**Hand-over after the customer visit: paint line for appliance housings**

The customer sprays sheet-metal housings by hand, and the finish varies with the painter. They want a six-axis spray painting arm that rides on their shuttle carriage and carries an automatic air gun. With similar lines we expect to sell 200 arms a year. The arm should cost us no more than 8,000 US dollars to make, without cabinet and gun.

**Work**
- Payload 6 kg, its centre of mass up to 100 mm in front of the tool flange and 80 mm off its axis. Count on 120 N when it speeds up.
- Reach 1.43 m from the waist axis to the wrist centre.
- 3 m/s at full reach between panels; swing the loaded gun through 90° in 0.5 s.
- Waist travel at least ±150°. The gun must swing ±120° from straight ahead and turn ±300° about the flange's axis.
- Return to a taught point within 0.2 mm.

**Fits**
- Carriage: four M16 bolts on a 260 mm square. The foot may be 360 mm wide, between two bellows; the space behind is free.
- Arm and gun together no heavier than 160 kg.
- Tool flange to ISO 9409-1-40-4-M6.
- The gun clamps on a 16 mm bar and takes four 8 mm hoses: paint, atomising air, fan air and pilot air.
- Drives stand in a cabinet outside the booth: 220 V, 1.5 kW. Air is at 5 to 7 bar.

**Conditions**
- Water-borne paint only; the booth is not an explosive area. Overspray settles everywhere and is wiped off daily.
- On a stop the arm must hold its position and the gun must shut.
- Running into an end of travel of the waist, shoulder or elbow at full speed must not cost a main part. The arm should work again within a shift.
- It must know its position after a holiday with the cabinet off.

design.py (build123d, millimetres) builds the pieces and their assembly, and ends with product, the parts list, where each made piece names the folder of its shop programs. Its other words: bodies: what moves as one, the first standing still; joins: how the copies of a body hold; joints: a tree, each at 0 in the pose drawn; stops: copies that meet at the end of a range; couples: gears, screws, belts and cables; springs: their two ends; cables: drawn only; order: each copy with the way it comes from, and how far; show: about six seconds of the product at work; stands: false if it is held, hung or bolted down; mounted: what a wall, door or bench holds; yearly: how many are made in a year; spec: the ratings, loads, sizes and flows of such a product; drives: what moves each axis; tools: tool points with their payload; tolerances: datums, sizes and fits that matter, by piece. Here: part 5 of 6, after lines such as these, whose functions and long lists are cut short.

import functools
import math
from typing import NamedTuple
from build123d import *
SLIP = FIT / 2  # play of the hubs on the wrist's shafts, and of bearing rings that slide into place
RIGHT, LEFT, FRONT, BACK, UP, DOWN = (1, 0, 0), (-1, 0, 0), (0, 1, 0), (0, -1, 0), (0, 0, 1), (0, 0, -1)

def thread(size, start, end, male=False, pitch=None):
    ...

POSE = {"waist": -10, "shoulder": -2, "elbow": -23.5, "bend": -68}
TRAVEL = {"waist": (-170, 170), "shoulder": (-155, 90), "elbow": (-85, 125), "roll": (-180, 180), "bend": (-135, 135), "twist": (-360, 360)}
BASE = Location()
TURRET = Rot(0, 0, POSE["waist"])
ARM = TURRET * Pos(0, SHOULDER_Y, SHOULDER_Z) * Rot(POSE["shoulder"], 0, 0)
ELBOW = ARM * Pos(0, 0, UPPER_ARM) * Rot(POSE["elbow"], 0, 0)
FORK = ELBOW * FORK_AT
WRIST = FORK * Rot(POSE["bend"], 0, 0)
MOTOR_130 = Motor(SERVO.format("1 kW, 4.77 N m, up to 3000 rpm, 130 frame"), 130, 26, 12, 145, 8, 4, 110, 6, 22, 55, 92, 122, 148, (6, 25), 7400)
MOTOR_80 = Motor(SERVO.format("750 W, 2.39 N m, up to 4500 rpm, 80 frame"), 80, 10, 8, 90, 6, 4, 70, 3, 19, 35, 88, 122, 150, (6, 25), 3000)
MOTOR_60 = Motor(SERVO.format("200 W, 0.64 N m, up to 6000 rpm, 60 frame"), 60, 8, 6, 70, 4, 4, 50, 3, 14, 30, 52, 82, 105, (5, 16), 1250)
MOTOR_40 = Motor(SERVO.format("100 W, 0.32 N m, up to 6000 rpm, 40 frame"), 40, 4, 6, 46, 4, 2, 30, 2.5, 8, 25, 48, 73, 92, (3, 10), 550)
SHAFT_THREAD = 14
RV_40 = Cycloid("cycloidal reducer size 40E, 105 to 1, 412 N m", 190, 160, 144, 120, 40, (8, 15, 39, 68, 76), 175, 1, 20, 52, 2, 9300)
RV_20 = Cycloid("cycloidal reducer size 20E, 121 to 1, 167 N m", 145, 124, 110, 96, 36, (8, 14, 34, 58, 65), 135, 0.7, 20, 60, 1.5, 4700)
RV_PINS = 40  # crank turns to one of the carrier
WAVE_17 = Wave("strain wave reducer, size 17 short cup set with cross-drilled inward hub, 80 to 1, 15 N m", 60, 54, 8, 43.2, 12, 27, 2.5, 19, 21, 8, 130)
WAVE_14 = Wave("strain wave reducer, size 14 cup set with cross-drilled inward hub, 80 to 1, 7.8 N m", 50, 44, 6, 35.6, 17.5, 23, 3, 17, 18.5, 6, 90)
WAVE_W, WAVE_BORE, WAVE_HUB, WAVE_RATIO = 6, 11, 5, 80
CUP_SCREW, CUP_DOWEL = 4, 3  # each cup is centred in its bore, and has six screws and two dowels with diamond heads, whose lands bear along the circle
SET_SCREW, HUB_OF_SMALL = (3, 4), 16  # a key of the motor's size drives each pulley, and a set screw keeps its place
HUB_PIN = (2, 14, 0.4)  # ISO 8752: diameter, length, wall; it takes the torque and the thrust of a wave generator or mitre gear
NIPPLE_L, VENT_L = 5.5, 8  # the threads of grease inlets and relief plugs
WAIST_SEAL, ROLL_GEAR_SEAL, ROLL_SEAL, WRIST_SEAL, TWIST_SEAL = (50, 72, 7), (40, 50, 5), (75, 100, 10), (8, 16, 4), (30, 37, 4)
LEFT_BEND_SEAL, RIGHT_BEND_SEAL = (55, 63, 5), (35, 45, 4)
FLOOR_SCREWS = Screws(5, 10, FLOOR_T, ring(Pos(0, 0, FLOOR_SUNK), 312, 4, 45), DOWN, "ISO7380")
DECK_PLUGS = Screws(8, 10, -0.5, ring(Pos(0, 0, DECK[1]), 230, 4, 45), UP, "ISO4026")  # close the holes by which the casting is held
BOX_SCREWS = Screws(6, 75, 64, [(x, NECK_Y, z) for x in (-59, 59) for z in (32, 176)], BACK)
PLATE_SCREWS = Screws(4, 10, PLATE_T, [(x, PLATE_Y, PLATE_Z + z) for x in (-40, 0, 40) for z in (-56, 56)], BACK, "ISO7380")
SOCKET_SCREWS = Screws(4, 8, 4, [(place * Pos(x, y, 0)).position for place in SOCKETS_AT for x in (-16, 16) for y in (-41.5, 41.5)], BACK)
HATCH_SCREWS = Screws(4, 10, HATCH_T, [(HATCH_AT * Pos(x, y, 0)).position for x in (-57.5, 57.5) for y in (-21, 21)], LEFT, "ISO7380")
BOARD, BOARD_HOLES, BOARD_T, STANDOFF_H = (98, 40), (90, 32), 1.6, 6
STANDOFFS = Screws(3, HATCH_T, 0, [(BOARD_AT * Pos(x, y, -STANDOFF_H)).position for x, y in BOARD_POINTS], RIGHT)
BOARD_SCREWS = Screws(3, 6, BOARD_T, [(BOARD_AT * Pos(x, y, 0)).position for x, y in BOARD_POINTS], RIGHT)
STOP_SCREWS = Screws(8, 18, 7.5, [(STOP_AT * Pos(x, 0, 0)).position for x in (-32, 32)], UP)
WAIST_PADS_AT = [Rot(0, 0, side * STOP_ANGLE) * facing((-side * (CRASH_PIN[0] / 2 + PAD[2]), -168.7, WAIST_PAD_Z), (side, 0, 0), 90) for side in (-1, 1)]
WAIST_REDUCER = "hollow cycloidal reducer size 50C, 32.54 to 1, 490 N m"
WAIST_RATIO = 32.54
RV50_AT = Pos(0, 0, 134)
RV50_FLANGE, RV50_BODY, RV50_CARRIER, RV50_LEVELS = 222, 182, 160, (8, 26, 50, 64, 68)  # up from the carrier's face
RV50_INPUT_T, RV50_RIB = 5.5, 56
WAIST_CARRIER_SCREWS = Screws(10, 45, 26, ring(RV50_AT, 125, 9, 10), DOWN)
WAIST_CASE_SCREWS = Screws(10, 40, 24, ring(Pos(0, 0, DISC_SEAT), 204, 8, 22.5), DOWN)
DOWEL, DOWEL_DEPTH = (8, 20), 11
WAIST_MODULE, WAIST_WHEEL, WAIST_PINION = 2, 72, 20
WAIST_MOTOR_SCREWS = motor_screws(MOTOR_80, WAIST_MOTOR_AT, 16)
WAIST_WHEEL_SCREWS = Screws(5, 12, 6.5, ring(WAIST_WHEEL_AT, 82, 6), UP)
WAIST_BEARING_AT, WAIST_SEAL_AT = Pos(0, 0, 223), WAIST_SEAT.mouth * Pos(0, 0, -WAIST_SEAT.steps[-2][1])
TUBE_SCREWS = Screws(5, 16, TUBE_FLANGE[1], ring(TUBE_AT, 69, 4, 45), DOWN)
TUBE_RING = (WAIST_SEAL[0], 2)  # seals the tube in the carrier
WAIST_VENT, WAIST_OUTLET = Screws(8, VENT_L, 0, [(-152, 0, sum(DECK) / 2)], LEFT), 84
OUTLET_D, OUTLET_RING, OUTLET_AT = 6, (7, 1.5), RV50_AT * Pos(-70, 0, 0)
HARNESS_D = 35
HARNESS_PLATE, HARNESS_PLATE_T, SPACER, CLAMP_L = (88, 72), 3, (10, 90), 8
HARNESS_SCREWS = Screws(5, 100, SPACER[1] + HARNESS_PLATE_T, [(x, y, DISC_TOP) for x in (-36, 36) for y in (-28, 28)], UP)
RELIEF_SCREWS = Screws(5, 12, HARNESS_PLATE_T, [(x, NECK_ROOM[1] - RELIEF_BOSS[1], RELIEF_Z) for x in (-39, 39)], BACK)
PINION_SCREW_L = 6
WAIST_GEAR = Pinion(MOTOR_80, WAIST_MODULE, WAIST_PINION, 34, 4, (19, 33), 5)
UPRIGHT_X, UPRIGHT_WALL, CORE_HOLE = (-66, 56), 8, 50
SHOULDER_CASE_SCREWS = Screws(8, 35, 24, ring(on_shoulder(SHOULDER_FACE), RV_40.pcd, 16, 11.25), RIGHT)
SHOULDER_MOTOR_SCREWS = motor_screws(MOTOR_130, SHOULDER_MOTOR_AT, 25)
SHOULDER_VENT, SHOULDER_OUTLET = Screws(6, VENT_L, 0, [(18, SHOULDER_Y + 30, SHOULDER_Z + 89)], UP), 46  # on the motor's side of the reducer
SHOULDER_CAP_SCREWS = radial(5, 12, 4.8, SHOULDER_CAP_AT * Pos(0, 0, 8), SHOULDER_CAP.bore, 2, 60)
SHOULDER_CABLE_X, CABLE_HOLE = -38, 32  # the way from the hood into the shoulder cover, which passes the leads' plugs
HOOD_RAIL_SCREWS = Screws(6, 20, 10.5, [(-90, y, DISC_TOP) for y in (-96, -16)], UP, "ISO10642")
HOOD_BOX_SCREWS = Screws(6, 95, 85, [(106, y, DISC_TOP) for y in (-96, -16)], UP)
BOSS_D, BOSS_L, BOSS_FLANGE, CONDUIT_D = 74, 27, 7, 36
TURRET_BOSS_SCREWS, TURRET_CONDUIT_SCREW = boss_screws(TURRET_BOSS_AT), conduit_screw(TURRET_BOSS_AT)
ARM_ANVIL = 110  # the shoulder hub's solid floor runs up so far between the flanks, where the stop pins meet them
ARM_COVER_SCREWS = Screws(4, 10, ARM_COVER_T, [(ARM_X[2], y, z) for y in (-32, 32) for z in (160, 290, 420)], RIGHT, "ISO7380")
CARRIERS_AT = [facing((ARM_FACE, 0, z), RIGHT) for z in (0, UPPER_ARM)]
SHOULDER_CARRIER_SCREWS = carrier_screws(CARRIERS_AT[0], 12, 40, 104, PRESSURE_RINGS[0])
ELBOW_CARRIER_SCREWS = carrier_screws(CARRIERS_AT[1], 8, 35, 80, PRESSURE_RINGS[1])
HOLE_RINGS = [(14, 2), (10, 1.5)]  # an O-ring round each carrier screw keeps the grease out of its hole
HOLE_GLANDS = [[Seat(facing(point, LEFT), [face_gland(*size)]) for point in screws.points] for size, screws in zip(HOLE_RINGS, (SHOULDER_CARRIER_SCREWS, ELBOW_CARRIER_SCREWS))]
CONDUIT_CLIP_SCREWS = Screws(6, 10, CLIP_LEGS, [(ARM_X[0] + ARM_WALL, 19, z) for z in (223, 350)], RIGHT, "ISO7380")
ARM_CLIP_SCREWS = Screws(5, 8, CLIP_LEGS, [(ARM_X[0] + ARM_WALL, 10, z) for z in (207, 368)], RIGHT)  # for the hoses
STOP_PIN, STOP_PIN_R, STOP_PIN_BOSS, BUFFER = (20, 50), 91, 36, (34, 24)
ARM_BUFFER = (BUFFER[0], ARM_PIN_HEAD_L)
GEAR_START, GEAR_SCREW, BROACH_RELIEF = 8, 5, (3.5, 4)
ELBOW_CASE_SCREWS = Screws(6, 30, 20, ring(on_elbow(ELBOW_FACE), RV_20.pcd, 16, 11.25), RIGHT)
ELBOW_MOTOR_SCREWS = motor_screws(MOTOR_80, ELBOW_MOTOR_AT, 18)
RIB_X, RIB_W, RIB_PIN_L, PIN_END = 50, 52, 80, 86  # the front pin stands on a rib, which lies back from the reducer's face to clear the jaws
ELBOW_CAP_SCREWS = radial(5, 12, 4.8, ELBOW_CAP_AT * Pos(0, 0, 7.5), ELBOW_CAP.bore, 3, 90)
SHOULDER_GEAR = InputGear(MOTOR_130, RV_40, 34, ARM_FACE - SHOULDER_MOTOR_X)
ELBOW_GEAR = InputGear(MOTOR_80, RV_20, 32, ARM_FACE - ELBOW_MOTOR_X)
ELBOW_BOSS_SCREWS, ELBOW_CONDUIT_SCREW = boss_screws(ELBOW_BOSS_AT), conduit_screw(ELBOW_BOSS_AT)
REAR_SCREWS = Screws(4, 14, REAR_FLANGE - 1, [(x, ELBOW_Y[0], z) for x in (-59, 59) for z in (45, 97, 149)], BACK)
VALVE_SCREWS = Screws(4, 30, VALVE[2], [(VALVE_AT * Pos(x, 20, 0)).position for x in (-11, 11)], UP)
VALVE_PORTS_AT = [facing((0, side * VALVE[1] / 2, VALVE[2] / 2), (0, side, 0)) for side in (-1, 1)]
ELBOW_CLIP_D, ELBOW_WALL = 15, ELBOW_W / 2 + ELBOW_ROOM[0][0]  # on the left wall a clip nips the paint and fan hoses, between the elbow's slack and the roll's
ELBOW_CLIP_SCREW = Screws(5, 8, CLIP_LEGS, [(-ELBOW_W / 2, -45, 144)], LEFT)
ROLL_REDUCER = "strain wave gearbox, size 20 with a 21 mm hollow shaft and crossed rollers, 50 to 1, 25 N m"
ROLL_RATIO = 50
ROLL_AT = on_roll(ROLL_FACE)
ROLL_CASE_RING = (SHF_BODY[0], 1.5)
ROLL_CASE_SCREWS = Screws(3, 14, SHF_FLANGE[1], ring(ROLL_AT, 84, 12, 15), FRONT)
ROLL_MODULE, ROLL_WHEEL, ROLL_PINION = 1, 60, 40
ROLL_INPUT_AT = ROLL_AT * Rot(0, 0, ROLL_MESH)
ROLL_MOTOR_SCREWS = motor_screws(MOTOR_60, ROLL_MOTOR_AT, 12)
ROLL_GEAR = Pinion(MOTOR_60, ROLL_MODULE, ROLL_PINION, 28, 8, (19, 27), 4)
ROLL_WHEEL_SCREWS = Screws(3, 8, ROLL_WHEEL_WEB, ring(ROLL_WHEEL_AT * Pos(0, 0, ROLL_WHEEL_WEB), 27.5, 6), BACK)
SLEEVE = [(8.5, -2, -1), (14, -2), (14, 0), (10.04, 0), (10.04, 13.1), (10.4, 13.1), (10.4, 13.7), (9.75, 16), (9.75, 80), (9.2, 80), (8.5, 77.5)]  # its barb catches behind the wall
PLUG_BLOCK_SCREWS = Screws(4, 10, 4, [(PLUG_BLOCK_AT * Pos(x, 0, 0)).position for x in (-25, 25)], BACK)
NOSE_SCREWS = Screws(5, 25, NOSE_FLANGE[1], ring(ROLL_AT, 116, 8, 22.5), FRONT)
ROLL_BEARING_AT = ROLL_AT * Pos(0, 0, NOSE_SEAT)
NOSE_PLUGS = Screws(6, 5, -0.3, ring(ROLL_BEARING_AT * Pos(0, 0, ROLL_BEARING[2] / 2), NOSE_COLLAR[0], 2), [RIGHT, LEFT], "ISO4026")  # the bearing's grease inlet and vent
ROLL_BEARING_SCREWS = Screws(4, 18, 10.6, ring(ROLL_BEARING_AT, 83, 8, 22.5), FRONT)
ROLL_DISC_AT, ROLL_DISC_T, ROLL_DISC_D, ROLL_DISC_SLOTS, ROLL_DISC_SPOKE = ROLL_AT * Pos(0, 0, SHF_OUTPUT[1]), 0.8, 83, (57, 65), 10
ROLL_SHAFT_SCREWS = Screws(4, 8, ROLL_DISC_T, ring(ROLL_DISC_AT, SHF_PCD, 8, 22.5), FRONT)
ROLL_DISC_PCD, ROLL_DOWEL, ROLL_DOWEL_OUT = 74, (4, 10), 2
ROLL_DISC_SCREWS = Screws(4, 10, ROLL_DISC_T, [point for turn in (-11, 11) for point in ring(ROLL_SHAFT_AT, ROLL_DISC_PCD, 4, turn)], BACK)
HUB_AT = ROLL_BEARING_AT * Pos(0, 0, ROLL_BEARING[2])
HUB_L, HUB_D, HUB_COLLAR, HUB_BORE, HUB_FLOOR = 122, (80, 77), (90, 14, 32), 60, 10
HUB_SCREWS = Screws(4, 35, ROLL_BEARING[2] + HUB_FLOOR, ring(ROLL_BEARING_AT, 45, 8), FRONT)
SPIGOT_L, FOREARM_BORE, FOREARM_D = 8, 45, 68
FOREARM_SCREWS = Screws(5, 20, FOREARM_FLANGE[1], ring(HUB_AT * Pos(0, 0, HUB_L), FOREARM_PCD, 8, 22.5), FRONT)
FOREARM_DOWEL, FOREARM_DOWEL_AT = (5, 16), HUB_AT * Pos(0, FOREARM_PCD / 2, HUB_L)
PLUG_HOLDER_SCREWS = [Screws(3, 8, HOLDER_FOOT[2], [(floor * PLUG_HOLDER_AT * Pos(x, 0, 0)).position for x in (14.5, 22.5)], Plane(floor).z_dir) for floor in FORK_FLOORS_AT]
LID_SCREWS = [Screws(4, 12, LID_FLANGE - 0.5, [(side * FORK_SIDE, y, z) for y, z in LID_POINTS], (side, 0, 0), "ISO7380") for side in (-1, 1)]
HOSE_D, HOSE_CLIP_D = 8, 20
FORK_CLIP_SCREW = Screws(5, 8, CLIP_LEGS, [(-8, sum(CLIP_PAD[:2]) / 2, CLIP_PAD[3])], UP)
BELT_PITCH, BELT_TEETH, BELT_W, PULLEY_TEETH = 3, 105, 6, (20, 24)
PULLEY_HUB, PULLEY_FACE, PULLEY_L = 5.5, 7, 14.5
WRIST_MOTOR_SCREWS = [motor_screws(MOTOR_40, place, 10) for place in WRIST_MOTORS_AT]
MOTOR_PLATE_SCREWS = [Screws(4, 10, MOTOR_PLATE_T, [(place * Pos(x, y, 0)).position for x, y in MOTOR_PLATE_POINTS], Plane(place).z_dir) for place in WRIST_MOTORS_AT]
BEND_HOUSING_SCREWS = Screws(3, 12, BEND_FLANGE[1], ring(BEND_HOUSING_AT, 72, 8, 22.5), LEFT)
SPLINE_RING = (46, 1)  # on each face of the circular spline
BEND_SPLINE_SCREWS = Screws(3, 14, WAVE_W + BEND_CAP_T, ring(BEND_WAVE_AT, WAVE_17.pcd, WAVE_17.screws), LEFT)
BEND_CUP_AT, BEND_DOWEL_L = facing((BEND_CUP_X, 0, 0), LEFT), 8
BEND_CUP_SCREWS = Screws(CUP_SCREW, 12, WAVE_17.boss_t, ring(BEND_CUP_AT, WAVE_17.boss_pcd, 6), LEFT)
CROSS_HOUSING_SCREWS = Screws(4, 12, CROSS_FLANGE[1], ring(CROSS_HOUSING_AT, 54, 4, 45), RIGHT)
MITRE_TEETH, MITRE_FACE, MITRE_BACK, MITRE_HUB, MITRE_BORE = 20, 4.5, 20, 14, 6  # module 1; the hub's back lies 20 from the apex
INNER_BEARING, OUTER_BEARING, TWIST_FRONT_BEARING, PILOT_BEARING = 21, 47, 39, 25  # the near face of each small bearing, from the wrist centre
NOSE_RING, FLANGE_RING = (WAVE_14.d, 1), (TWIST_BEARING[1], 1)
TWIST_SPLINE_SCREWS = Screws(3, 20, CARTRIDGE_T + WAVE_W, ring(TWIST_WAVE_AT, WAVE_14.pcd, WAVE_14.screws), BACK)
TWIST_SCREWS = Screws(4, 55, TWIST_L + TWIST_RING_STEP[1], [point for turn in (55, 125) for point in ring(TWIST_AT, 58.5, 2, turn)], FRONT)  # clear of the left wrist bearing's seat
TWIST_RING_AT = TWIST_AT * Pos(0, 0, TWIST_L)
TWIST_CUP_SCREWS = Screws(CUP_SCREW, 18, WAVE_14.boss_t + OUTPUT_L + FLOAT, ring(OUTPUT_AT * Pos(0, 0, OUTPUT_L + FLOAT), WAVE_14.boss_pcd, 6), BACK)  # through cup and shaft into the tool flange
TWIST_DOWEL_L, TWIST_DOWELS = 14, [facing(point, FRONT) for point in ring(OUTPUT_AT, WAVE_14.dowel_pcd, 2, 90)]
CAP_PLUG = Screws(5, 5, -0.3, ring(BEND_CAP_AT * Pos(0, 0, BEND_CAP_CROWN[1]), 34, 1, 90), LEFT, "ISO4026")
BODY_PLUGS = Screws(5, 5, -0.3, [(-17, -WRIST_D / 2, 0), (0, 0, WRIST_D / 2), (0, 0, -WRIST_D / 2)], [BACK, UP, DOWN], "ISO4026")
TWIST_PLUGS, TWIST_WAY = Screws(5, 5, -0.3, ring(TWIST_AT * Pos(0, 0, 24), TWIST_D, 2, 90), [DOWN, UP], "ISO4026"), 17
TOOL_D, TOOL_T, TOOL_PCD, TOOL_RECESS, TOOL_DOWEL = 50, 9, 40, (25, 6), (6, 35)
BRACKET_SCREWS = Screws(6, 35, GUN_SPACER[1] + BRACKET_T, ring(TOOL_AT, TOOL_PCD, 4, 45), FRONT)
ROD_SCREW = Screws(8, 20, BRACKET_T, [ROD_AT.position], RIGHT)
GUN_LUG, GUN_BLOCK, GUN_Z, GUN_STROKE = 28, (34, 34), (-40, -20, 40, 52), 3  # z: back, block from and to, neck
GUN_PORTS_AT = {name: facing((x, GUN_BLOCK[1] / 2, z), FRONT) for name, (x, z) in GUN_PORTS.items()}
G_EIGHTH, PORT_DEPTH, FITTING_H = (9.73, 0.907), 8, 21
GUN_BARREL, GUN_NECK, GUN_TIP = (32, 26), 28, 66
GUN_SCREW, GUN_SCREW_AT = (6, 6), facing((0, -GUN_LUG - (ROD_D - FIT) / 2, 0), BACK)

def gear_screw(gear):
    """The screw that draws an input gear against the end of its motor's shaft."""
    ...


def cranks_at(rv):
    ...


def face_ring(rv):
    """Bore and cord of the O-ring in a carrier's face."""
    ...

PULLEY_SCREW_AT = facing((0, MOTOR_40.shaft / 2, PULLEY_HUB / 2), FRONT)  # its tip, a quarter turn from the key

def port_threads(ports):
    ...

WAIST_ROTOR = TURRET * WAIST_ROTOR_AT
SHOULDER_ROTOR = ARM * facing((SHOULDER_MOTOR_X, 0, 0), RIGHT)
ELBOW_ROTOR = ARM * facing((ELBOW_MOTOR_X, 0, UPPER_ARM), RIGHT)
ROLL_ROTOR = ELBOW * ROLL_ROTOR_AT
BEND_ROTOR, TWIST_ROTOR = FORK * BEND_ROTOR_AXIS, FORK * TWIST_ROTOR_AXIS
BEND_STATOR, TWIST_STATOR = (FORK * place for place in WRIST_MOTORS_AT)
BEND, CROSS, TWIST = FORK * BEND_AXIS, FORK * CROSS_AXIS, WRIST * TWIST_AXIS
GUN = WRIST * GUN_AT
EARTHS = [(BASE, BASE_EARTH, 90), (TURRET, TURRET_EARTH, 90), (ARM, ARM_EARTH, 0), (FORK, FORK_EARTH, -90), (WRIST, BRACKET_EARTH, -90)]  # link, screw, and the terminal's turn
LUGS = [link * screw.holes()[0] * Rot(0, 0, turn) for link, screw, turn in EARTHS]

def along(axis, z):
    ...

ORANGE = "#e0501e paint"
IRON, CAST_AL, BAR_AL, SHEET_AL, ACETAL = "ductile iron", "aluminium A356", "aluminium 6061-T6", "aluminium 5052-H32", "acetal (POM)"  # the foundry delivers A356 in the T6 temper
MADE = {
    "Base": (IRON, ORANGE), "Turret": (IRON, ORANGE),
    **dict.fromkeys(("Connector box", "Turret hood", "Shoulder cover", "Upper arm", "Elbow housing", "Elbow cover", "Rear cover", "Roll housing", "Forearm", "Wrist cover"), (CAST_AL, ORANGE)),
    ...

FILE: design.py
SCREWS = {
    "Box screw": [BOX_SCREWS], "Plate screw": [PLATE_SCREWS], "Socket screw": [SOCKET_SCREWS], "Board screw": [BOARD_SCREWS], "Stop screw": [STOP_SCREWS], "Tube screw": [TUBE_SCREWS],
    "Waist carrier screw": [WAIST_CARRIER_SCREWS], "Waist case screw": [WAIST_CASE_SCREWS], "Waist wheel screw": [WAIST_WHEEL_SCREWS], "Waist motor screw": [WAIST_MOTOR_SCREWS],
    "Harness screw": [HARNESS_SCREWS], "Hood rail screw": [HOOD_RAIL_SCREWS], "Hood box screw": [HOOD_BOX_SCREWS], "Turret boss screw": [TURRET_BOSS_SCREWS], "Shoulder cover screw": [SHOULDER_CAP_SCREWS],
    "Shoulder case screw": [SHOULDER_CASE_SCREWS], "Shoulder gear screw": [gear_screw(SHOULDER_GEAR)], "Shoulder motor screw": [SHOULDER_MOTOR_SCREWS],
    "Shoulder carrier screw": [SHOULDER_CARRIER_SCREWS], "Elbow carrier screw": [ELBOW_CARRIER_SCREWS], "Conduit clip screw": [CONDUIT_CLIP_SCREWS], "Arm cover screw": [ARM_COVER_SCREWS],
    "Elbow case screw": [ELBOW_CASE_SCREWS], "Elbow gear screw": [gear_screw(ELBOW_GEAR)], "Elbow motor screw": [ELBOW_MOTOR_SCREWS], "Elbow cover screw": [ELBOW_CAP_SCREWS],
    "Elbow boss screw": [ELBOW_BOSS_SCREWS], "Rear cover screw": [REAR_SCREWS], "Plug block screw": [PLUG_BLOCK_SCREWS], "Valve screw": [VALVE_SCREWS],
    "Roll motor screw": [ROLL_MOTOR_SCREWS], "Roll case screw": [ROLL_CASE_SCREWS], "Roll wheel screw": [ROLL_WHEEL_SCREWS], "Roll shaft screw": [ROLL_SHAFT_SCREWS],
    "Roll housing screw": [NOSE_SCREWS], "Roll bearing screw": [ROLL_BEARING_SCREWS], "Hub screw": [HUB_SCREWS], "Forearm screw": [FOREARM_SCREWS], "Hose clip screw": [FORK_CLIP_SCREW],
    "Wrist cover screw": LID_SCREWS, "Motor plate screw": MOTOR_PLATE_SCREWS, "Wrist motor screw": WRIST_MOTOR_SCREWS,
    "Bend cup screw": [BEND_CUP_SCREWS], "Bend housing screw": [BEND_HOUSING_SCREWS], "Bend spline screw": [BEND_SPLINE_SCREWS], "Cross housing screw": [CROSS_HOUSING_SCREWS],
    "Twist spline screw": [TWIST_SPLINE_SCREWS], "Twist cup screw": [TWIST_CUP_SCREWS], "Twist housing screw": [TWIST_SCREWS],
    "Bracket screw": [BRACKET_SCREWS], "Rod screw": [ROD_SCREW], "Earth screw": [screws for _, screws, _ in EARTHS], "Relief screw": [RELIEF_SCREWS],
    "Turret conduit screw": [TURRET_CONDUIT_SCREW], "Elbow conduit screw": [ELBOW_CONDUIT_SCREW], "Arm hose clip screw": [ARM_CLIP_SCREWS], "Roll grease plug": [NOSE_PLUGS],
    "Deck plug": [DECK_PLUGS], "Roll disc screw": [ROLL_DISC_SCREWS], "Cap grease plug": [CAP_PLUG], "Wrist grease plug": [BODY_PLUGS, TWIST_PLUGS],
    "Floor screw": [FLOOR_SCREWS], "Hatch screw": [HATCH_SCREWS], "Plug holder screw": PLUG_HOLDER_SCREWS, "Elbow hose clip screw": [ELBOW_CLIP_SCREW],
}
MOTORS = {"Waist": MOTOR_80, "Shoulder": MOTOR_130, "Elbow": MOTOR_80, "Roll": MOTOR_60, "Bend": MOTOR_40, "Twist": MOTOR_40}
BEARINGS = {
    "Waist bearing": ("thin section bearing 60 x 75 x 7, radial, 4.4 kN", 62), "Left wrist bearing": ("sealed thin section bearing 50 x 62 x 6, radial, 2.7 kN", 34),
    "Right wrist bearing": ("sealed thin section bearing 30 x 42 x 7, radial, 2.9 kN", 26), "Flange bearing": ("slim crossed roller bearing 25 x 41 x 8, 63 N m", 50),
    "Roll bearing": ("bolted crossed roller bearing 35 x 95 x 15, plain holes in both rings, static 22.3 kN", 620),
}
CONNECTOR = "heavy-duty connector size 10 B, 42 poles, 250 V 10 A, keyed, with locking levers"
SPRAY_GUN = "automatic air spray gun, 0.8 mm nozzle, 150 mL/min, 7 bar, stainless wetted parts"


def bought(name, material, finish, grams, threads=None, **more):
    return {"bought": name, "material": material, "finish": finish, "grams": round(grams, 1), **({"threads": threads} if threads else {}), **more}


def steel(name, grams, threads=None):
    return bought(name, "alloy steel", "bright steel", grams, threads)


def rubber(name, grams, **more):
    return bought(name, "rubber", "black rubber", grams, **more)


def hard_dowel(d, length):
    return bought(f"hardened dowel pin {d} m6 x {length}, steel, ISO 8734", "hardened steel, 60 HRC", "ground steel", d**2 * length / 162)


def diamond_dowel(length, head):
    return hard_dowel(CUP_DOWEL, length) | {"bought": f"hardened diamond locating pin, steel, shank {CUP_DOWEL} m6 x {length - head:g}, head {CUP_DOWEL - SLIP:g} x {head:g}"}


def stud(size, length, pitch=None):
    return [thread(size, (0, 0, 0), (0, 0, -length), True, pitch)]


def cap_thread(male):
    return thread(GUN_NECK, (0, 0, GUN_Z[3]), (0, 0, GUN_Z[3] - 9), male, 1)


pieces = {name: {"folder": name.lower().replace(" ", "_"), "material": material, "finish": finish} for name, (material, finish) in MADE.items()}
pieces |= {name: {"bought": f"{sets[0].kind} M{sets[0].size}x{sets[0].length}"} for name, sets in SCREWS.items()}
for axis, motor in MOTORS.items():  # a unit's catalogue mass is shared out among its parts by estimate
    shaft_end = [thread(GEAR_SCREW, (0, 0, motor.shaft_length), (0, 0, motor.shaft_length - SHAFT_THREAD))] if motor.large else None
    pieces[f"{axis} motor stator"] = bought(motor.name, "aluminium, iron and copper", "black paint", 0.55 * motor.grams)
    pieces[f"{axis} motor rotor"] = steel(motor.name, 0.2 * motor.grams, shaft_end)
    pieces[f"{axis} motor brake"] = bought(motor.name, "steel", "dark grey paint", 0.2 * motor.grams)
    pieces[f"{axis} motor encoder"] = bought(motor.name, "pa6", "black plastic", 0.05 * motor.grams)
    pieces[f"{axis} key"] = bought("motor shaft key {0} x {0} x {1}, round ends".format(*motor.key), "steel C45", "bright steel", motor.key[0] ** 2 * motor.key[1] / 135)
for axis, rv, screws, place in (("Shoulder", RV_40, SHOULDER_CARRIER_SCREWS, CARRIERS_AT[0]), ("Elbow", RV_20, ELBOW_CARRIER_SCREWS, CARRIERS_AT[1])):
    pieces[f"{axis} reducer case"] = bought(rv.name, "alloy steel", ORANGE, 0.32 * rv.grams)
    pieces[f"{axis} reducer carrier"] = steel(rv.name, 0.62 * rv.grams, screws.threads(place))
    pieces[f"{axis} reducer crank"] = steel(rv.name, 0.03 * rv.grams)
    pieces[f"{axis} case O-ring"] = {"bought": f"ORING {rv.body}x{rv.cord}"}
    pieces[f"{axis} face O-ring"] = {"bought": "ORING {:g}x{:g}".format(*face_ring(rv))}
for axis, wave in (("Bend", WAVE_17), ("Twist", WAVE_14)):
    pieces[f"{axis} circular spline"] = steel(wave.name, 0.5 * wave.grams)
    pieces[f"{axis} flexspline"] = steel(wave.name, 0.2 * wave.grams)
    pieces[f"{axis} wave generator"] = steel(wave.name, 0.3 * wave.grams)
for name, count in zip(("Small pulley", "Large pulley"), PULLEY_TEETH):
    pieces[name] = bought(f"timing pulley HTD 3M, {count} teeth, {BELT_W} mm belt, bore {MOTOR_40.shaft} with keyway", BAR_AL, "aluminium", 0.45 * count,
                          [thread(SET_SCREW[0], PULLEY_SCREW_AT.position, (0, HUB_OF_SMALL / 2, PULLEY_HUB / 2))])
for side in ("inner", "outer"):
    pieces |= {f"{name} {side} ring": bought(title, "bearing steel", "ground steel", grams / 2) for name, (title, grams) in BEARINGS.items()}
    pieces |= {f"{name} shaft bearing {side} ring": {"bought": "BEARING 688"} for name in ("Bend", "Cross", "Twist")}
    pieces[f"Pilot bearing {side} ring"] = {"bought": "BEARING 685"}
pieces |= {
    "Waist reducer case": steel(WAIST_REDUCER, 5000),
    "Waist reducer carrier": steel(WAIST_REDUCER, 8700, WAIST_CARRIER_SCREWS.threads(RV50_AT)),
    "Waist reducer input": steel(WAIST_REDUCER, 900, WAIST_WHEEL_SCREWS.threads(RV50_AT, RV50_INPUT_T)),
    "Roll reducer housing": steel(ROLL_REDUCER, 550),
    "Roll reducer output": steel(ROLL_REDUCER, 700, ROLL_SHAFT_SCREWS.threads(ROLL_AT)),
    "Roll reducer input": steel(ROLL_REDUCER, 130, ROLL_WHEEL_SCREWS.threads(ROLL_INPUT_AT)),
    "Belt": rubber(f"timing belt round-tooth {BELT_PITCH} mm, {BELT_W} wide, endless, {BELT_PITCH * BELT_TEETH} long, {BELT_TEETH} teeth", 4, flexible=True),
    "Mitre gear": steel(f"mitre gear, module 1, {MITRE_TEETH} teeth, bore {MITRE_BORE}, hardened teeth, cross-drilled hub", 15),
    **{f"{name} O-ring": {"bought": "ORING {}x{}".format(*size)} for name, size in {
        "Waist": (RV50_BODY, 2), "Tube": TUBE_RING, "Outlet": OUTLET_RING, "Shoulder hole": HOLE_RINGS[0], "Elbow hole": HOLE_RINGS[1], "Roll case": ROLL_CASE_RING,
        "Spline": SPLINE_RING, "Nose": NOSE_RING, "Flange": FLANGE_RING}.items()},
    **{f"{axis} motor O-ring": {"bought": "ORING {}x{}".format(*MOTORS[axis].o_ring)} for axis in ("Waist", "Shoulder", "Elbow", "Roll")},
    **{name: rubber("rotary shaft seal {} x {} x {}, type A, nbr".format(*size), grams) for name, size, grams in (
        ("Waist seal", WAIST_SEAL, 27), ("Roll gear seal", ROLL_GEAR_SEAL, 6), ("Roll seal", ROLL_SEAL, 45), ("Wrist seal", WRIST_SEAL, 1.5), ("Flange seal", TWIST_SEAL, 2),
        ("Left bend seal", LEFT_BEND_SEAL, 7), ("Right bend seal", RIGHT_BEND_SEAL, 5))},
    "Pulley screw": {"bought": "ISO4026 M{}x{}".format(*SET_SCREW)},
    "Pulley key": pieces["Bend key"],
    **dict.fromkeys(("Generator pin", "Mitre pin"), bought("slotted spring pin ISO 8752 {} x {}, heavy duty, 2.82 kN".format(*HUB_PIN), "spring steel", "blackened steel", 0.2)),
    "Waist set screw": {"bought": f"ISO4026 M{WAIST_GEAR.screw}x{PINION_SCREW_L}"},
    "Roll set screw": {"bought": f"ISO4026 M{ROLL_GEAR.screw}x{PINION_SCREW_L}"},
    "Gun set screw": {"bought": "ISO4026 M{}x{}".format(*GUN_SCREW)},
    **dict.fromkeys(("Waist dowel", "Arm dowel", "Stop dowel"), hard_dowel(*DOWEL)),
    "Elbow stop pin": hard_dowel(*STOP_PIN),
    "Rib stop pin": hard_dowel(STOP_PIN[0], RIB_PIN_L),
    "Roll dowel": hard_dowel(*ROLL_DOWEL), "Forearm dowel": hard_dowel(*FOREARM_DOWEL),
    "Bend cup dowel": diamond_dowel(BEND_DOWEL_L, WAVE_17.boss_t), "Twist cup dowel": diamond_dowel(TWIST_DOWEL_L, WAVE_14.boss_t),
    **{name: bought("polyurethane spring bush for a {} mm pin, {} x {}, 90 Shore A".format(STOP_PIN[0], *size), "rubber", "#c8401c rubber", grams)
       for name, size, grams in (("Buffer sleeve", ARM_BUFFER, 9), ("Shoulder buffer sleeve", BUFFER, 18))},
    "Tool dowel": {"bought": "ISO2338 {}x{}".format(*TOOL_DOWEL)},
    **dict.fromkeys(("Waist nipple", "Arm nipple", "Roll nipple"), bought("cone-head grease inlet M6", "zinc steel", "zinc steel", 3.1, stud(6, NIPPLE_L))),
    **{name: bought(f"pressure relief plug M{size} for grease", "brass", "brass", grams, stud(size, VENT_L)) for name, size, grams in (("Waist vent plug", WAIST_VENT.size, 8), ("Vent plug", SHOULDER_VENT.size, 5))},
    "Standoff": bought("brass board pillar M3, 6 high, with a stud", "brass", "brass", 1.4, stud(3, STANDOFFS.length) + [thread(3, (0, 0, STANDOFF_H), (0, 0, 0.8))]),
    "Conduit clip": bought(f"cushioned loop clamp for {CONDUIT_D} mm, M6", "zinc steel", "zinc steel", 22),
    **dict.fromkeys(("Hose clip", "Arm hose clip"), bought(f"cushioned loop clamp for {HOSE_CLIP_D} mm, M5", "zinc steel", "zinc steel", 10)),
    "Elbow hose clip": bought(f"cushioned loop clamp for {ELBOW_CLIP_D} mm, M5", "zinc steel", "zinc steel", 8),
    "Earth lug": bought("bare ring terminal 4 mm2, M5", "copper, tinned", "tin", 1.5),
    "Earth washer": bought("toothed lock washer M5, DIN 6798 A", "spring steel", "zinc steel", 0.3),
    "Core plug": rubber(f"rubber blanking plug for {CORE_HOLE} mm holes, nbr", 11),
    "Sleeve clamp": rubber(f"split cable clamp insert for {2 * SLEEVE[0][0]:g} mm, four ways, nbr", 2),
    "Forearm clamp": rubber(f"split cable clamp insert for {FOREARM_BORE} mm, four ways, nbr", 17),
    "Wrist plug": bought("keyed in-line plug and socket, 6 poles, 250 V 5 A", "pa6", "black plastic", 6),
    "Wrist encoder plug": bought("keyed in-line signal plug and socket, 8 poles, 30 V 2 A", "pa6", "black plastic", 6),  # 5 V, data and back-up pairs, and the screen; it fits no power plug
    "Cable bush": rubber(f"rubber cable bush for {CABLE_HOLE} mm holes", 5),
    "Conduit seal": rubber(f"ribbed gland seal for {CONDUIT_D} mm corrugated conduit, IP67, nbr", 7),
    **dict.fromkeys(("Base harness clamp", "Turret harness clamp"), rubber(f"split cable clamp insert for {HARNESS_D} mm, six ways, nbr", 9)),
    "Spacer": bought("round aluminium distance tube for M5, {} x {}".format(*SPACER), "aluminium", "aluminium", 0.15 * SPACER[1]),
    "Socket": bought(CONNECTOR, "aluminium", "#9a9fa0 paint", 160),
    "Plug hood": bought(CONNECTOR, "aluminium", "#9a9fa0 paint", 180),
    "Plug gland": bought(CONNECTOR, "pa6", "black plastic", 15),
    "Plug block": bought("bank of keyed plugs and sockets, 60 poles, 250 V 10 A", "pa6", "black plastic", 40),
    "Pilot valve": bought("pneumatic solenoid valve 3/2, G1/8, 24 V DC 3 W, closed at rest, lead through its base", "aluminium", "#3a2a26 paint", 140, port_threads(VALVE_PORTS_AT)),
    **dict.fromkeys(("Valve fitting", "Gun fitting"), bought(f"push-in fitting G1/8, {HOSE_D} mm tube, straight, 10 bar, stainless", "stainless 316", "stainless", 16, stud(G_EIGHTH[0], 6, G_EIGHTH[1]))),
    "Gun body": bought(SPRAY_GUN, "aluminium", "chrome", 230, port_threads(GUN_PORTS_AT.values()) + [thread(GUN_SCREW[0], GUN_SCREW_AT.position, along(GUN_SCREW_AT, GUN_SCREW[1]).position), cap_thread(True)]),
    "Gun nozzle": bought(SPRAY_GUN, "stainless 303", "stainless", 7),
    "Air cap": bought(SPRAY_GUN, "brass", "dark grey paint", 75, [cap_thread(False)]),
    "Gun needle": bought(SPRAY_GUN, "stainless 303", "stainless", 36),
    "Gun spring": bought(SPRAY_GUN, "spring steel", "bright steel", 4),
    "Gun end cap": bought(SPRAY_GUN, "aluminium", "chrome", 22),
}
COUNT = {name: sum(len(screws.points) for screws in sets) for name, sets in SCREWS.items()} | dict.fromkeys(("Standoff", "Gun fitting", "Spacer", "Roll dowel"), 4)
COUNT |= {"Vent plug": 3, "Crash pin": 3, "Earth lug": len(EARTHS), "Earth washer": len(EARTHS), "Shoulder hole O-ring": len(HOLE_GLANDS[0]), "Elbow hole O-ring": len(HOLE_GLANDS[1])}
COUNT |= dict.fromkeys(("Stop dowel", "Bend cup dowel", "Twist cup dowel", "Spline O-ring", "Wrist seal", "Stop pad", "Shoulder buffer sleeve", "Conduit seal", "Plug holder", "Wrist plug", "Wrist encoder plug"), 2)
COUNT |= dict.fromkeys(("Arm hose clip", "Socket", "Plug hood", "Plug gland", "Arm dowel", "Arm nipple", "Conduit clip", "Valve fitting", "Wrist cover", "Motor plate", "Belt", "Shoulder reducer crank", "Elbow reducer crank"), 2)
COUNT |= {f"{name} shaft bearing {side} ring": 2 for name in ("Cross", "Twist") for side in ("inner", "outer")}


def copies(names):
    """Every copy of the pieces in a list with commas; a name with a number is that copy alone."""
    return [copy for name in names.split(", ") for copy in ([name] if name[-1].isdigit() else [f"{name}-{k + 1}" for k in range(COUNT.get(name, 1))])]


def case_of(axis):
    return f"{axis} motor stator, {axis} motor brake, {axis} motor encoder"


def earth(k):
    return f"Earth lug-{k}, Earth washer-{k}, Earth screw-{k}"


def rings(name, number=1):
    return f"{name} inner ring-{number}, {name} outer ring-{number}"


# ---------------------------------------------------------------- The product: bodies and joints
bodies = {name: copies(names) for name, names in {
    "base": "Base",
    "turret": f"Turret, Waist reducer case, Waist case screw, Waist O-ring, Waist bearing outer ring, Waist seal, Waist nipple, {case_of('Waist')}, Waist motor screw, Turret hood, Hood rail screw, "
              f"Harness plate, Spacer, Harness screw, Turret harness clamp, Vent plug-1, Core plug, Crash pin, Shoulder buffer sleeve, {earth(2)}, Waist motor O-ring, Shoulder motor O-ring, Turret conduit screw, "
              f"Hood box screw, Conduit boss-1, Conduit seal-1, Turret boss screw, Cable bush, Shoulder cover, Shoulder cover screw, Shoulder reducer case, Shoulder case screw, Shoulder case O-ring, {case_of('Shoulder')}, Shoulder motor screw",
    "waist input": "Waist reducer input, Waist wheel, Waist wheel screw, Waist bearing inner ring",
    "waist rotor": "Waist motor rotor, Waist key, Waist pinion, Waist set screw",
    "upper arm": "Upper arm, Shoulder reducer carrier, Elbow reducer carrier, Shoulder face O-ring, Elbow face O-ring, Arm dowel, Shoulder carrier screw, Elbow carrier screw, Arm nipple, "
                 f"Shoulder hole O-ring, Elbow hole O-ring, Shoulder pressure ring, Elbow pressure ring, Arm stop pin, Buffer sleeve, {earth(3)}, "
                 "Conduit clip, Conduit clip screw, Arm hose clip, Arm hose clip screw, Arm cover, Arm cover screw",
    "shoulder rotor": "Shoulder motor rotor, Shoulder key, Shoulder input gear, Shoulder gear screw",
    **{f"{axis.lower()} crank {k}": f"{axis} reducer crank-{k}" for axis in ("Shoulder", "Elbow") for k in (1, 2)},
    "elbow": f"Elbow housing, Elbow reducer case, Elbow case screw, Elbow case O-ring, {case_of('Elbow')}, Elbow motor screw, Elbow cover, Elbow cover screw, Conduit boss-2, Conduit seal-2, Elbow boss screw, Rear cover, "
             f"Rear cover screw, Plug block, Plug block screw, Pilot valve, Valve screw, Valve fitting, {case_of('Roll')}, Roll motor screw, Roll reducer housing, Roll case screw, Cable sleeve, Roll housing, "
             "Roll housing screw, Roll grease plug, Roll bearing outer ring, Roll bearing screw, Roll seal, Elbow motor O-ring, Elbow conduit screw, "
             "Rib stop pin, Elbow stop pin, Vent plug-2, Vent plug-3, Roll nipple, Roll motor O-ring, Roll case O-ring, Roll gear seal, Sleeve clamp, Elbow hose clip, Elbow hose clip screw",
    "elbow rotor": "Elbow motor rotor, Elbow key, Elbow input gear, Elbow gear screw",
    "roll rotor": "Roll motor rotor, Roll key, Roll pinion, Roll set screw",
    "roll input": "Roll reducer input, Roll wheel, Roll wheel screw",
    "forearm": f"Forearm, Roll reducer output, Roll shaft, Roll shaft screw, Roll bearing inner ring, Roll hub, Hub screw, Forearm screw, Hose clip, Hose clip screw, Wrist cover, Wrist cover screw, Motor plate, "
               f"Motor plate screw, Wrist motor screw, Belt, {case_of('Bend')}, {case_of('Twist')}, Bend circular spline, Bend housing, Bend housing screw, Bend cap, Bend spline screw, Bend shaft bearing outer ring, "
               "Left wrist bearing inner ring, Right wrist bearing inner ring, Cross housing, Wrist shim, Cross housing screw, Cross shaft bearing outer ring, "
               f"Roll coupling disc, Roll disc screw, Roll dowel, Forearm dowel, Forearm clamp, Plug holder, Plug holder screw, Wrist plug, Wrist encoder plug, Spline O-ring, Cap grease plug, Wrist seal, {earth(4)}",
    "bend rotor": "Bend motor rotor, Bend key, Small pulley-1, Pulley screw-1",
    "bend input": "Bend shaft, Pulley key-1, Large pulley-1, Pulley screw-2, Bend wave generator, Generator pin-1, Bend shaft bearing inner ring, Pilot bearing inner ring",
    "twist rotor": "Twist motor rotor, Twist key, Large pulley-2, Pulley screw-3",
    "cross shaft": "Cross shaft, Pulley key-2, Small pulley-2, Pulley screw-4, Cross shaft bearing inner ring, Mitre gear-1, Mitre pin-1",
    "wrist": "Wrist body, Bend flexspline, Bend cup screw, Pilot bearing outer ring, Left wrist bearing outer ring, Right wrist bearing outer ring, Left bend seal, Right bend seal, Twist cartridge, Twist shaft bearing outer ring, "
             "Twist circular spline, Twist spline screw, Twist housing, Flange bearing outer ring, Clamp ring, Flange seal, Twist housing screw, Bend cup dowel, Wrist grease plug, Nose O-ring, Flange O-ring",
    "twist input": "Twist shaft, Twist shaft bearing inner ring, Mitre gear-2, Mitre pin-2, Twist wave generator, Generator pin-2",
    "flange": "Tool flange, Output shaft, Twist flexspline, Twist cup screw, Twist cup dowel, Flange bearing inner ring, Tool dowel, Gun spacer, Gun bracket, Bracket screw, Gun rod, Rod screw, Gun body, Gun nozzle, Air cap, "
              f"Gun spring, Gun end cap, Gun set screw, Gun fitting, {earth(5)}",
    "needle": "Gun needle",
}.items()}


def point(place, at=(0, 0, 0)):
    return [round(v, 4) for v in (place * Pos(at)).position]


def direction(place, way):
    return [round(v, 6) for v in (place * Pos(way)).position - place.position]


def hinge(name, on, moves, place, way=UP):
    travel = {"range": [end - POSE.get(name, 0) for end in TRAVEL[name]]} if name in TRAVEL else {}
    return {"name": name, "type": "hinge", "on": on, "moves": moves or name, "at": point(place), "axis": direction(place, way), **travel}


joints = [
    hinge("waist", "base", "turret", RV50_AT),
    hinge("shoulder", "turret", "upper arm", ARM, RIGHT),
    hinge("elbow", "upper arm", "elbow", ELBOW, RIGHT),
    hinge("roll", "elbow", "forearm", ELBOW * ROLL_BEARING_AT),
    hinge("bend", "forearm", "wrist", FORK, RIGHT),
    hinge("twist", "wrist", "flange", WRIST * TWIST_RING_AT),
    hinge("waist input", "turret", None, WAIST_BEARING_AT),
    hinge("waist rotor", "turret", None, WAIST_ROTOR, DOWN),
    hinge("shoulder rotor", "turret", None, SHOULDER_ROTOR),
    hinge("elbow rotor", "elbow", None, ELBOW_ROTOR),
    *[hinge(f"{axis} crank {k + 1}", "upper arm", None, ARM * carrier * place) for axis, rv, carrier in zip(("shoulder", "elbow"), (RV_40, RV_20), CARRIERS_AT) for k, place in enumerate(cranks_at(rv))],
    hinge("roll input", "elbow", None, ELBOW * ROLL_AT),
    hinge("roll rotor", "elbow", None, ROLL_ROTOR),
    hinge("bend input", "forearm", None, along(BEND, OUTER_BEARING), DOWN),
    hinge("bend rotor", "forearm", None, BEND_STATOR, DOWN),
    hinge("twist input", "wrist", None, along(TWIST, INNER_BEARING)),
    hinge("cross shaft", "wrist", None, along(CROSS, OUTER_BEARING)),  # it runs in the fork, on the bend axis; its angle is counted from the wrist
    hinge("twist rotor", "forearm", None, TWIST_STATOR),
    {"name": "needle", "type": "slide", "on": "flange", "moves": "needle", "at": point(GUN), "axis": direction(GUN, DOWN), "range": [0, GUN_STROKE], "holds_by": "load"},
]


def couple(follows, drive, between, **how):
    return {"follows": follows, "drive": drive, "between": copies(between), **how}


def cycloid_ratio(rv):
    return 1 + RV_PINS * rv.wheel / rv.pinion


couples = [
    couple("waist input", "waist", "Waist reducer input, Waist reducer carrier", ratio=-WAIST_RATIO, unit=True),
    couple("waist rotor", "waist input", "Waist pinion, Waist wheel", ratio=-WAIST_WHEEL / WAIST_PINION),
    *[couple(f"{axis.lower()} crank {k}", axis.lower(), f"{axis} reducer crank-{k}, {axis} reducer {output}", ratio=way * RV_PINS, unit=True) for axis, output, way in (("Shoulder", "carrier", -1), ("Elbow", "case", 1)) for k in (1, 2)],
    # Each input gear drives both cranks; one mesh is listed, and its ratio takes in the joint's own turn
    couple("shoulder rotor", "shoulder crank 1", "Shoulder input gear, Shoulder reducer crank-1", ratio=-cycloid_ratio(RV_40) / RV_PINS),
    couple("elbow rotor", "elbow crank 1", "Elbow input gear, Elbow reducer crank-1", ratio=-cycloid_ratio(RV_20) / RV_PINS),
    couple("roll input", "roll", "Roll reducer input, Roll reducer output", ratio=ROLL_RATIO, unit=True),
    couple("roll rotor", "roll input", "Roll pinion, Roll wheel", ratio=-ROLL_WHEEL / ROLL_PINION),
    couple("bend input", "bend", "Bend wave generator, Bend flexspline", ratio=-WAVE_RATIO, unit=True),
    couple("bend rotor", "bend input", "Small pulley-1, Large pulley-1", belt="Belt-1"),
    couple("twist input", "twist", "Twist wave generator, Twist flexspline", ratio=-WAVE_RATIO, unit=True),
    couple("cross shaft", "twist input", "Mitre gear-1, Mitre gear-2", ratio=-1),
    couple("twist rotor", "cross shaft", "Large pulley-2, Small pulley-2", belt="Belt-2"),
]
# Torques: the motor's through the gearing at 80 %, or the reducer's own rating where that is lower.
RATINGS = {"Waist": (224, 670, 150), "Shoulder": (400, 1029, 160), "Elbow": (167, 412, 170), "Roll": (25, 56, 340), "Bend": (15, 29, 340), "Twist": (7.8, 23, 520)}  # N m, N m, degrees a second
drives = [{"joint": axis.lower(), "by": copies(f"{axis} motor stator, {axis} motor rotor"), "rated": rated, "peak": peak, "speed": speed, "brake": True} for axis, (rated, peak, speed) in RATINGS.items()]
drives[-1]["with"] = "bend"  # bending rolls one mitre gear round the other

# Each pressed bearing also lies against a shoulder, and is set with retaining compound. Screws are set with thread locker and plugs with
# thread sealant, and the covers lie on liquid gasket. None of these is listed as a join
PRESSED = [
    ("Waist dowel-1", "Waist reducer carrier-1"), ("Arm dowel-1", "Shoulder reducer carrier-1"), ("Arm dowel-2", "Elbow reducer carrier-1"), ("Tool dowel-1", "Tool flange-1"),
    ("Shoulder buffer sleeve-1", "Crash pin-2"), ("Shoulder buffer sleeve-2", "Crash pin-3"),
    ("Waist seal-1", "Turret-1"), ("Roll seal-1", "Roll housing-1"), ("Flange seal-1", "Clamp ring-1"), ("Base harness clamp-1", "Relief plate-1"), ("Turret harness clamp-1", "Harness plate-1"),
    *[(copy, f"{seat}-1") for names, seat in (
        ("Stop dowel", "Base"), ("Core plug, Crash pin", "Turret"), ("Arm stop pin", "Upper arm"), ("Buffer sleeve", "Arm stop pin"), ("Rib stop pin, Elbow stop pin, Roll gear seal", "Elbow housing"), ("Sleeve clamp", "Cable sleeve"),
        ("Forearm dowel, Forearm clamp", "Forearm"), ("Wrist seal-1", "Bend cap"), ("Wrist seal-2", "Cross housing"), ("Bend cup dowel, Left bend seal, Right bend seal", "Wrist body"),
        ("Roll dowel-1, Roll dowel-2", "Roll reducer output"), ("Roll dowel-3, Roll dowel-4", "Roll shaft"), ("Twist cup dowel", "Output shaft"),
        ("Pulley key-1, Generator pin-1", "Bend shaft"), ("Pulley key-2, Mitre pin-1", "Cross shaft"), ("Mitre pin-2, Generator pin-2", "Twist shaft")) for copy in copies(names)],
    *[(f"{axis} key-1", f"{axis} motor rotor-1") for axis in MOTORS],
    ("Waist bearing inner ring-1", "Waist reducer input-1"), *[(f"{name} bearing outer ring-1", "Wrist body-1") for name in ("Pilot", "Left wrist", "Right wrist")],
    *[(f"{name} {side} ring-{k}", f"{seat}-1") for name, shaft, bore, count in (
        ("Bend shaft bearing", "Bend shaft", "Bend cap", 1), ("Cross shaft bearing", "Cross shaft", "Cross housing", 2),
        ("Twist shaft bearing", "Twist shaft", "Twist cartridge", 2)) for side, seat in (("inner", shaft), ("outer", bore)) for k in range(1, count + 1)],
]
# Of these four bearings only one ring is pressed, on the bench. The other meets its seat later, where no anvil
# reaches: it slides in, and anaerobic retaining compound of medium strength fills its play.
RETAINED = [("Waist bearing outer ring-1", "Turret-1"), ("Pilot bearing inner ring-1", "Bend shaft-1"), ("Left wrist bearing inner ring-1", "Bend housing-1"), ("Right wrist bearing inner ring-1", "Cross housing-1")]


# ---------------------------------------------------------------- The product: order of assembly
def put(names, link=None, way=None, travel=None):
    """A step; names may be one @group."""
    step = {"put": [names] if names[0] == "@" else copies(names)}
    return step | ({"from": direction(link, way), "travel": travel} if link else {})


def drive_in(name, link, part=None):
    """The steps that drive a set of screws, or one part of a set that has a left and a right one."""
    steps, first = [], 1
    for k, screws in enumerate(SCREWS[name]):
        names, travel = [f"{name}-{first + n}" for n in range(len(screws.points))], screws.length + 10
        first += len(names)
        if part in (None, k):
            each = zip(names, screws.way) if isinstance(screws.way, list) else [(", ".join(names), screws.way)]
            steps += [put(copy, link, tuple(way), travel) for copy, way in each]
    return steps


def drive_from_side(name, centre, ahead):
    """The steps that drive a ring of screws behind a wider piece on the forearm's axis: each comes in from the side, so far ahead of its seat."""
    return [{"put": [f"{name}-{k + 1}"], "path": [direction(ELBOW, (0, ahead, 0)), direction(ELBOW, 3 * (hole - centre.position))]} for k, hole in enumerate(SCREWS[name][0].points)]


def built(name, steps, link, way, travel):
    """A group that is built aside, and the step that puts it in."""
    return [{"group": name, "steps": steps}, put(f"@{name}", link, way, travel)]


def bond_pad(k):
    return put(f"Stop pad-{k}", WAIST_PADS_AT[k - 1], UP, 10)


def earth_on(k):
    return [put(name, LUGS[k - 1], UP, 70) for name in earth(k).split(", ")]


def keyed_motor(axis, rotor, gear):
    o_ring = [put(f"{axis} motor O-ring", rotor, UP, 60)] if f"{axis} motor O-ring" in pieces else []
    return [put(f"{case_of(axis)}, {axis} motor rotor"), *o_ring, put(f"{axis} key", rotor, RIGHT, 20), put(gear, rotor, UP, 60)]


def wrist_motor(axis, k, rotor, pulley, screw):
    steps = [put(f"{case_of(axis)}, {axis} motor rotor"), put(f"Motor plate-{k + 1}", rotor, UP, 30), *drive_in("Wrist motor screw", FORK, k), put(f"{axis} key", rotor, RIGHT, 20),
             put(pulley, rotor, UP, 25), put(screw, rotor, FRONT, 20)]
    return [*built(f"{axis.lower()} motor", steps, rotor, UP, 130), *drive_in("Motor plate screw", FORK, k)]


waist_reducer_steps = [  # the bearing is warmed to 80 C and pressed on by its inner ring, with a split ring under the wheel as the anvil
    put("Waist reducer case, Waist reducer carrier, Waist reducer input"), put("Waist dowel", BASE, DOWN, 15), put("Waist wheel", TURRET, UP, 40), *drive_in("Waist wheel screw", TURRET),
    put(rings("Waist bearing"), TURRET, UP, 15), put("Waist O-ring", TURRET, UP, 60), put("Tube O-ring", TURRET, DOWN, 15),
]
turret_steps = [
    put("Turret"), put("Waist seal", TURRET, DOWN, 70), put("Waist nipple", TURRET, LEFT, 30), put("Vent plug-1", TURRET, UP, 20),
    put("Core plug", TURRET, BACK, 15), put("Crash pin-1", TURRET, DOWN, 45), put("Crash pin-2, Crash pin-3", TURRET, RIGHT, 55), put("Shoulder buffer sleeve", TURRET, RIGHT, 45), *earth_on(2),
    *built("waist reducer", waist_reducer_steps, TURRET, DOWN, 70), *drive_in("Waist case screw", TURRET),
]
arm_steps = [
    put("Upper arm"),
    *[{"put": [f"Conduit clip-{k + 1}"], "path": [direction(ARM, way) for way in ((2, 1, 0), (0, 0, ARM_ANVIL + 9 - CONDUIT_CLIP_SCREWS.points[k][2]), (60, 0, 0))]} for k in (1, 0)],
    {"put": copies("Arm hose clip"), "path": [direction(ARM, way) for way in ((4, 0, 0), (0, -20, 0), (60, 0, 0))]},
    put("Conduit clip screw, Arm hose clip screw", ARM, RIGHT, 70), *earth_on(3), put("Arm nipple, Shoulder pressure ring, Elbow pressure ring", ARM, RIGHT, 60),
    put("Arm stop pin, Shoulder hole O-ring, Elbow hole O-ring", ARM, LEFT, 30), put("Buffer sleeve", ARM, LEFT, 30),
]
elbow_steps = [
    put("Elbow housing"), put("Rib stop pin, Elbow stop pin", ELBOW, RIGHT, 50), put("Vent plug-2", ELBOW, FRONT, 20), put("Roll nipple, Vent plug-3", ELBOW, LEFT, 20),
    put("Roll gear seal", ELBOW, FRONT, 50), put("Cable sleeve", ELBOW, BACK, 160),
    *built("elbow reducer", [put("Elbow reducer case, Elbow reducer carrier, Elbow reducer crank"), put("Arm dowel-2", ELBOW, RIGHT, 15),
                             put("Elbow case O-ring", ELBOW, LEFT, 50), put("Elbow face O-ring", ELBOW, RIGHT, 10)], ELBOW, RIGHT, 60),
    *drive_in("Elbow case screw", ELBOW),
    *built("elbow motor", [*keyed_motor("Elbow", ELBOW_ROTOR, "Elbow input gear"), *drive_in("Elbow gear screw", ELBOW_ROTOR)], ELBOW, LEFT, 200), *drive_in("Elbow motor screw", ELBOW),
    *built("roll reducer", [put("Roll reducer housing, Roll reducer output, Roll reducer input"), put("Roll dowel-1, Roll dowel-2", ELBOW, FRONT, 15),
                            put("Roll wheel", ELBOW, BACK, 20), *drive_in("Roll wheel screw", ELBOW), put("Roll case O-ring", ELBOW, BACK, 50)], ELBOW, FRONT, 90),
    *drive_in("Roll case screw", ELBOW),
    *built("roll motor", [*keyed_motor("Roll", ROLL_ROTOR, "Roll pinion"), put("Roll set screw", ROLL_ROTOR, FRONT, 25)], ELBOW, BACK, 120), *drive_in("Roll motor screw", ELBOW),
    put("Plug block", ELBOW, BACK, 90), *drive_in("Plug block screw", ELBOW),
    *built("roll shaft", [put("Roll shaft"), put("Roll dowel-3, Roll dowel-4", ELBOW, BACK, 15), put("Roll coupling disc", ELBOW, BACK, 10), *drive_in("Roll disc screw", ELBOW)], ELBOW, FRONT, 30),
    *drive_from_side("Roll shaft screw", ROLL_DISC_AT, 60),
    put("Roll housing", ELBOW, FRONT, 260), put("Roll housing screw", ELBOW, FRONT, 280), *drive_in("Roll grease plug", ELBOW),
    put(rings("Roll bearing"), ELBOW, FRONT, 40), *drive_in("Roll bearing screw", ELBOW), put("Roll seal", ELBOW, FRONT, 20),
    put("Roll hub", ELBOW, FRONT, 30), *drive_in("Hub screw", ELBOW),
]
twist_input_steps = [
    put("Twist cartridge"), put(rings("Twist shaft bearing", 2), WRIST, BACK, 30), put("Twist shaft", WRIST, BACK, 50), put(rings("Twist shaft bearing", 1), WRIST, BACK, 25),
    put("Mitre gear-2", WRIST, BACK, 20), put("Mitre pin-2", TWIST, RIGHT, 25), put("Twist wave generator", WRIST, FRONT, 20), put("Generator pin-2", TWIST, RIGHT, 25),
]
nose_steps = [
    put("Twist housing"), *drive_in("Wrist grease plug", WRIST, 1), put(rings("Flange bearing"), WRIST, FRONT, 20), put("Flange O-ring", WRIST, FRONT, 10),
    *built("clamp ring", [put("Clamp ring"), put("Flange seal", WRIST, FRONT, 10)], WRIST, FRONT, 15),
    *built("tool flange", [put("Tool flange"), put("Tool dowel", WRIST, FRONT, 15)], WRIST, FRONT, 20),
    *built("twist output", [put("Output shaft"), put("Twist cup dowel", WRIST, FRONT, 20), put("Twist flexspline", WRIST, BACK, 20)], WRIST, BACK, 50), *drive_in("Twist cup screw", WRIST),
    put("Twist circular spline", WRIST, BACK, 25), *built("twist input", twist_input_steps, WRIST, BACK, 30), *drive_in("Twist spline screw", WRIST), put("Nose O-ring", WRIST, BACK, 40),
]
wrist_steps = [
    put("Wrist body"), put(rings("Pilot bearing"), WRIST, LEFT, 20), put(rings("Left wrist bearing"), WRIST, LEFT, 20), put(rings("Right wrist bearing"), WRIST, RIGHT, 20),
    put("Left bend seal", WRIST, LEFT, 15), put("Right bend seal", WRIST, RIGHT, 15),
    put("Bend cup dowel", WRIST, LEFT, 20), *drive_in("Wrist grease plug", WRIST, 0), *built("nose", nose_steps, WRIST, FRONT, 45), *drive_in("Twist housing screw", WRIST),
]
bend_input_steps = [
    put("Bend cap"), *drive_in("Cap grease plug", FORK), put("Spline O-ring-2", FORK, RIGHT, 10), put(rings("Bend shaft bearing"), FORK, RIGHT, 15), put("Bend shaft", FORK, RIGHT, 35),
    put("Wrist seal-1", FORK, LEFT, 25), put("Bend wave generator", FORK, RIGHT, 30), put("Generator pin-1", BEND, RIGHT, 30),
]
cross_steps = [
    put("Cross housing"), put(rings("Cross shaft bearing", 2), FORK, LEFT, 40), put("Cross shaft", FORK, LEFT, 60), put(rings("Cross shaft bearing", 1), FORK, LEFT, 25), put("Wrist seal-2", FORK, RIGHT, 25),
    put("Mitre gear-1", FORK, LEFT, 20), put("Mitre pin-1", CROSS, RIGHT, 30), put("Wrist shim", FORK, LEFT, 45),
]
forearm_steps = [
    put("Forearm"), put("Forearm dowel", FORK, BACK, 15), put("Forearm clamp", FORK, BACK, 140), *built("wrist", wrist_steps, FORK, FRONT, 110),
    put("Bend flexspline", FORK, LEFT, 35), *drive_in("Bend cup screw", WRIST), put("Bend housing", FORK, LEFT, 35), *drive_in("Bend housing screw", FORK),
    put("Spline O-ring-1", FORK, LEFT, 20), put("Bend circular spline", FORK, LEFT, 20),
    *built("bend input", bend_input_steps, FORK, LEFT, 35), *drive_in("Bend spline screw", FORK), put("Pulley key-1", BEND, RIGHT, 15), put("Large pulley-1", FORK, LEFT, 20), put("Pulley screw-2", BEND, BACK, 15),
    *built("cross shaft", cross_steps, FORK, RIGHT, 55), *drive_in("Cross housing screw", FORK), put("Pulley key-2", CROSS, RIGHT, 15), put("Small pulley-2", FORK, RIGHT, 20), put("Pulley screw-4", CROSS, BACK, 15),
    *wrist_motor("Bend", 0, BEND_ROTOR, "Small pulley-1", "Pulley screw-1"), *wrist_motor("Twist", 1, TWIST_ROTOR, "Large pulley-2", "Pulley screw-3"),
    put("Plug holder-1", FORK, LEFT, 30), put("Plug holder-2", FORK, RIGHT, 30), *drive_in("Plug holder screw", FORK),
    put("Wrist plug-1, Wrist encoder plug-1", FORK, LEFT, 20), put("Wrist plug-2, Wrist encoder plug-2", FORK, RIGHT, 20),
    {"put": copies("Belt"), "in_place": "wound"},  # an endless belt is laid into the flanged pulley and slid onto the plain one; the motor is then slid back and tightened
]
hatch_steps = [put("Battery hatch"), put("Standoff", BASE, RIGHT, 15), put("Battery board", BASE, RIGHT, 15), *drive_in("Board screw", BASE)]
gun_steps = [put("Gun body, Gun nozzle, Air cap, Gun needle, Gun spring, Gun end cap"), put("Gun fitting", GUN, FRONT, 15)]
order = [
    put("Base"), put("Deck plug, Outlet O-ring, Stop dowel", BASE, UP, 80), put("Waist vent plug", BASE, LEFT, 20), *built("turret", turret_steps, BASE, UP, 90), *drive_in("Waist carrier screw", BASE),
    put("Cable tube", BASE, DOWN, 260), *drive_in("Tube screw", BASE), put("Tube liner", BASE, DOWN, 260),
    *built("stop", [put("Stop block"), bond_pad(1), bond_pad(2)], BASE, UP, 20), *drive_in("Stop screw", BASE),
    *built("waist motor", [*keyed_motor("Waist", WAIST_ROTOR, "Waist pinion"), put("Waist set screw", WAIST_ROTOR, FRONT, 30)], BASE, UP, 50), *drive_in("Waist motor screw", TURRET),
    put("Spacer", BASE, UP, 20), put("Harness plate", BASE, UP, 20), *drive_in("Harness screw", TURRET), put("Turret harness clamp", BASE, UP, 20),
    *built("shoulder reducer", [put("Shoulder reducer case, Shoulder reducer carrier, Shoulder reducer crank"), put("Arm dowel-1", TURRET, RIGHT, 15),
                                put("Shoulder case O-ring", TURRET, LEFT, 50), put("Shoulder face O-ring", TURRET, RIGHT, 10)], TURRET, RIGHT, 60),
    *drive_in("Shoulder case screw", TURRET),
    *built("shoulder motor", [*keyed_motor("Shoulder", SHOULDER_ROTOR, "Shoulder input gear"), *drive_in("Shoulder gear screw", SHOULDER_ROTOR)], TURRET, LEFT, 140), *drive_in("Shoulder motor screw", TURRET),
    *built("upper arm", arm_steps, ARM, RIGHT, 30), *drive_in("Shoulder carrier screw", ARM),
    *built("elbow", elbow_steps, ARM, LEFT, 30), *drive_in("Elbow carrier screw", ARM),
    *built("forearm", forearm_steps, FORK, FRONT, 45), *drive_from_side("Forearm screw", HUB_AT * Pos(0, 0, HUB_L), 25), put("Sleeve clamp", ELBOW, BACK, 80),
    put("Arm cover", ARM, RIGHT, 15), *drive_in("Arm cover screw", ARM),
    put("Wrist cover-1", FORK, LEFT, 30), put("Wrist cover-2", FORK, RIGHT, 30), *drive_in("Wrist cover screw", FORK),
    put("Elbow cover", ELBOW, LEFT, 90), *drive_in("Elbow cover screw", ELBOW), put("Rear cover", ELBOW, BACK, 60), *drive_in("Rear cover screw", ELBOW),
    put("Conduit seal-2", ELBOW, RIGHT, 15), put("Conduit boss-2", ELBOW, RIGHT, 15), *drive_in("Elbow boss screw", ELBOW), *drive_in("Elbow conduit screw", ELBOW),
    {"group": "hood", "steps": [put("Turret hood"), put("Cable bush", TURRET, FRONT, 20)]},
    {"put": ["@hood"], "path": [direction(TURRET, way) for way in ((0, -7, 0), (0, 0, 200), (-150, 0, 0))]}, *drive_in("Hood rail screw", TURRET), *drive_in("Hood box screw", TURRET),
    put("Conduit seal-1", TURRET, RIGHT, 15), put("Conduit boss-1", TURRET, RIGHT, 15), *drive_in("Turret boss screw", TURRET), *drive_in("Turret conduit screw", TURRET),
    put("Shoulder cover", TURRET, LEFT, 150), *drive_in("Shoulder cover screw", TURRET),
    put("Relief plate", BASE, BACK, 40), *drive_in("Relief screw", BASE), put("Base harness clamp", BASE, BACK, 40), put("Base floor", BASE, DOWN, 20), *drive_in("Floor screw", BASE), *earth_on(1),
    put("Connector box", BASE, BACK, 30), *drive_in("Box screw", BASE), *built("battery hatch", hatch_steps, BASE, LEFT, 40), *drive_in("Hatch screw", BASE),
    put("Connector plate", BASE, BACK, 15), *drive_in("Plate screw", BASE), put("Socket", BASE, BACK, 20), *drive_in("Socket screw", BASE), put("Plug hood, Plug gland", BASE, BACK, 40),
    *built("pilot valve", [put("Pilot valve"), put("Valve fitting-1", ELBOW, BACK, 15), put("Valve fitting-2", ELBOW, FRONT, 15)], ELBOW, UP, 15), *drive_in("Valve screw", ELBOW),
    put("Elbow hose clip", ELBOW, LEFT, 15), *drive_in("Elbow hose clip screw", ELBOW), put("Hose clip", FORK, UP, 15), *drive_in("Hose clip screw", FORK), *earth_on(4),
    put("Gun spacer", WRIST, FRONT, 35), put("Gun bracket", WRIST, FRONT, 15), *drive_in("Bracket screw", WRIST), *earth_on(5),
    put("Gun rod", WRIST, LEFT, 15), *drive_in("Rod screw", WRIST),
    *built("gun", gun_steps, WRIST, LEFT, 50), put("Gun set screw", GUN, BACK, 15),
]
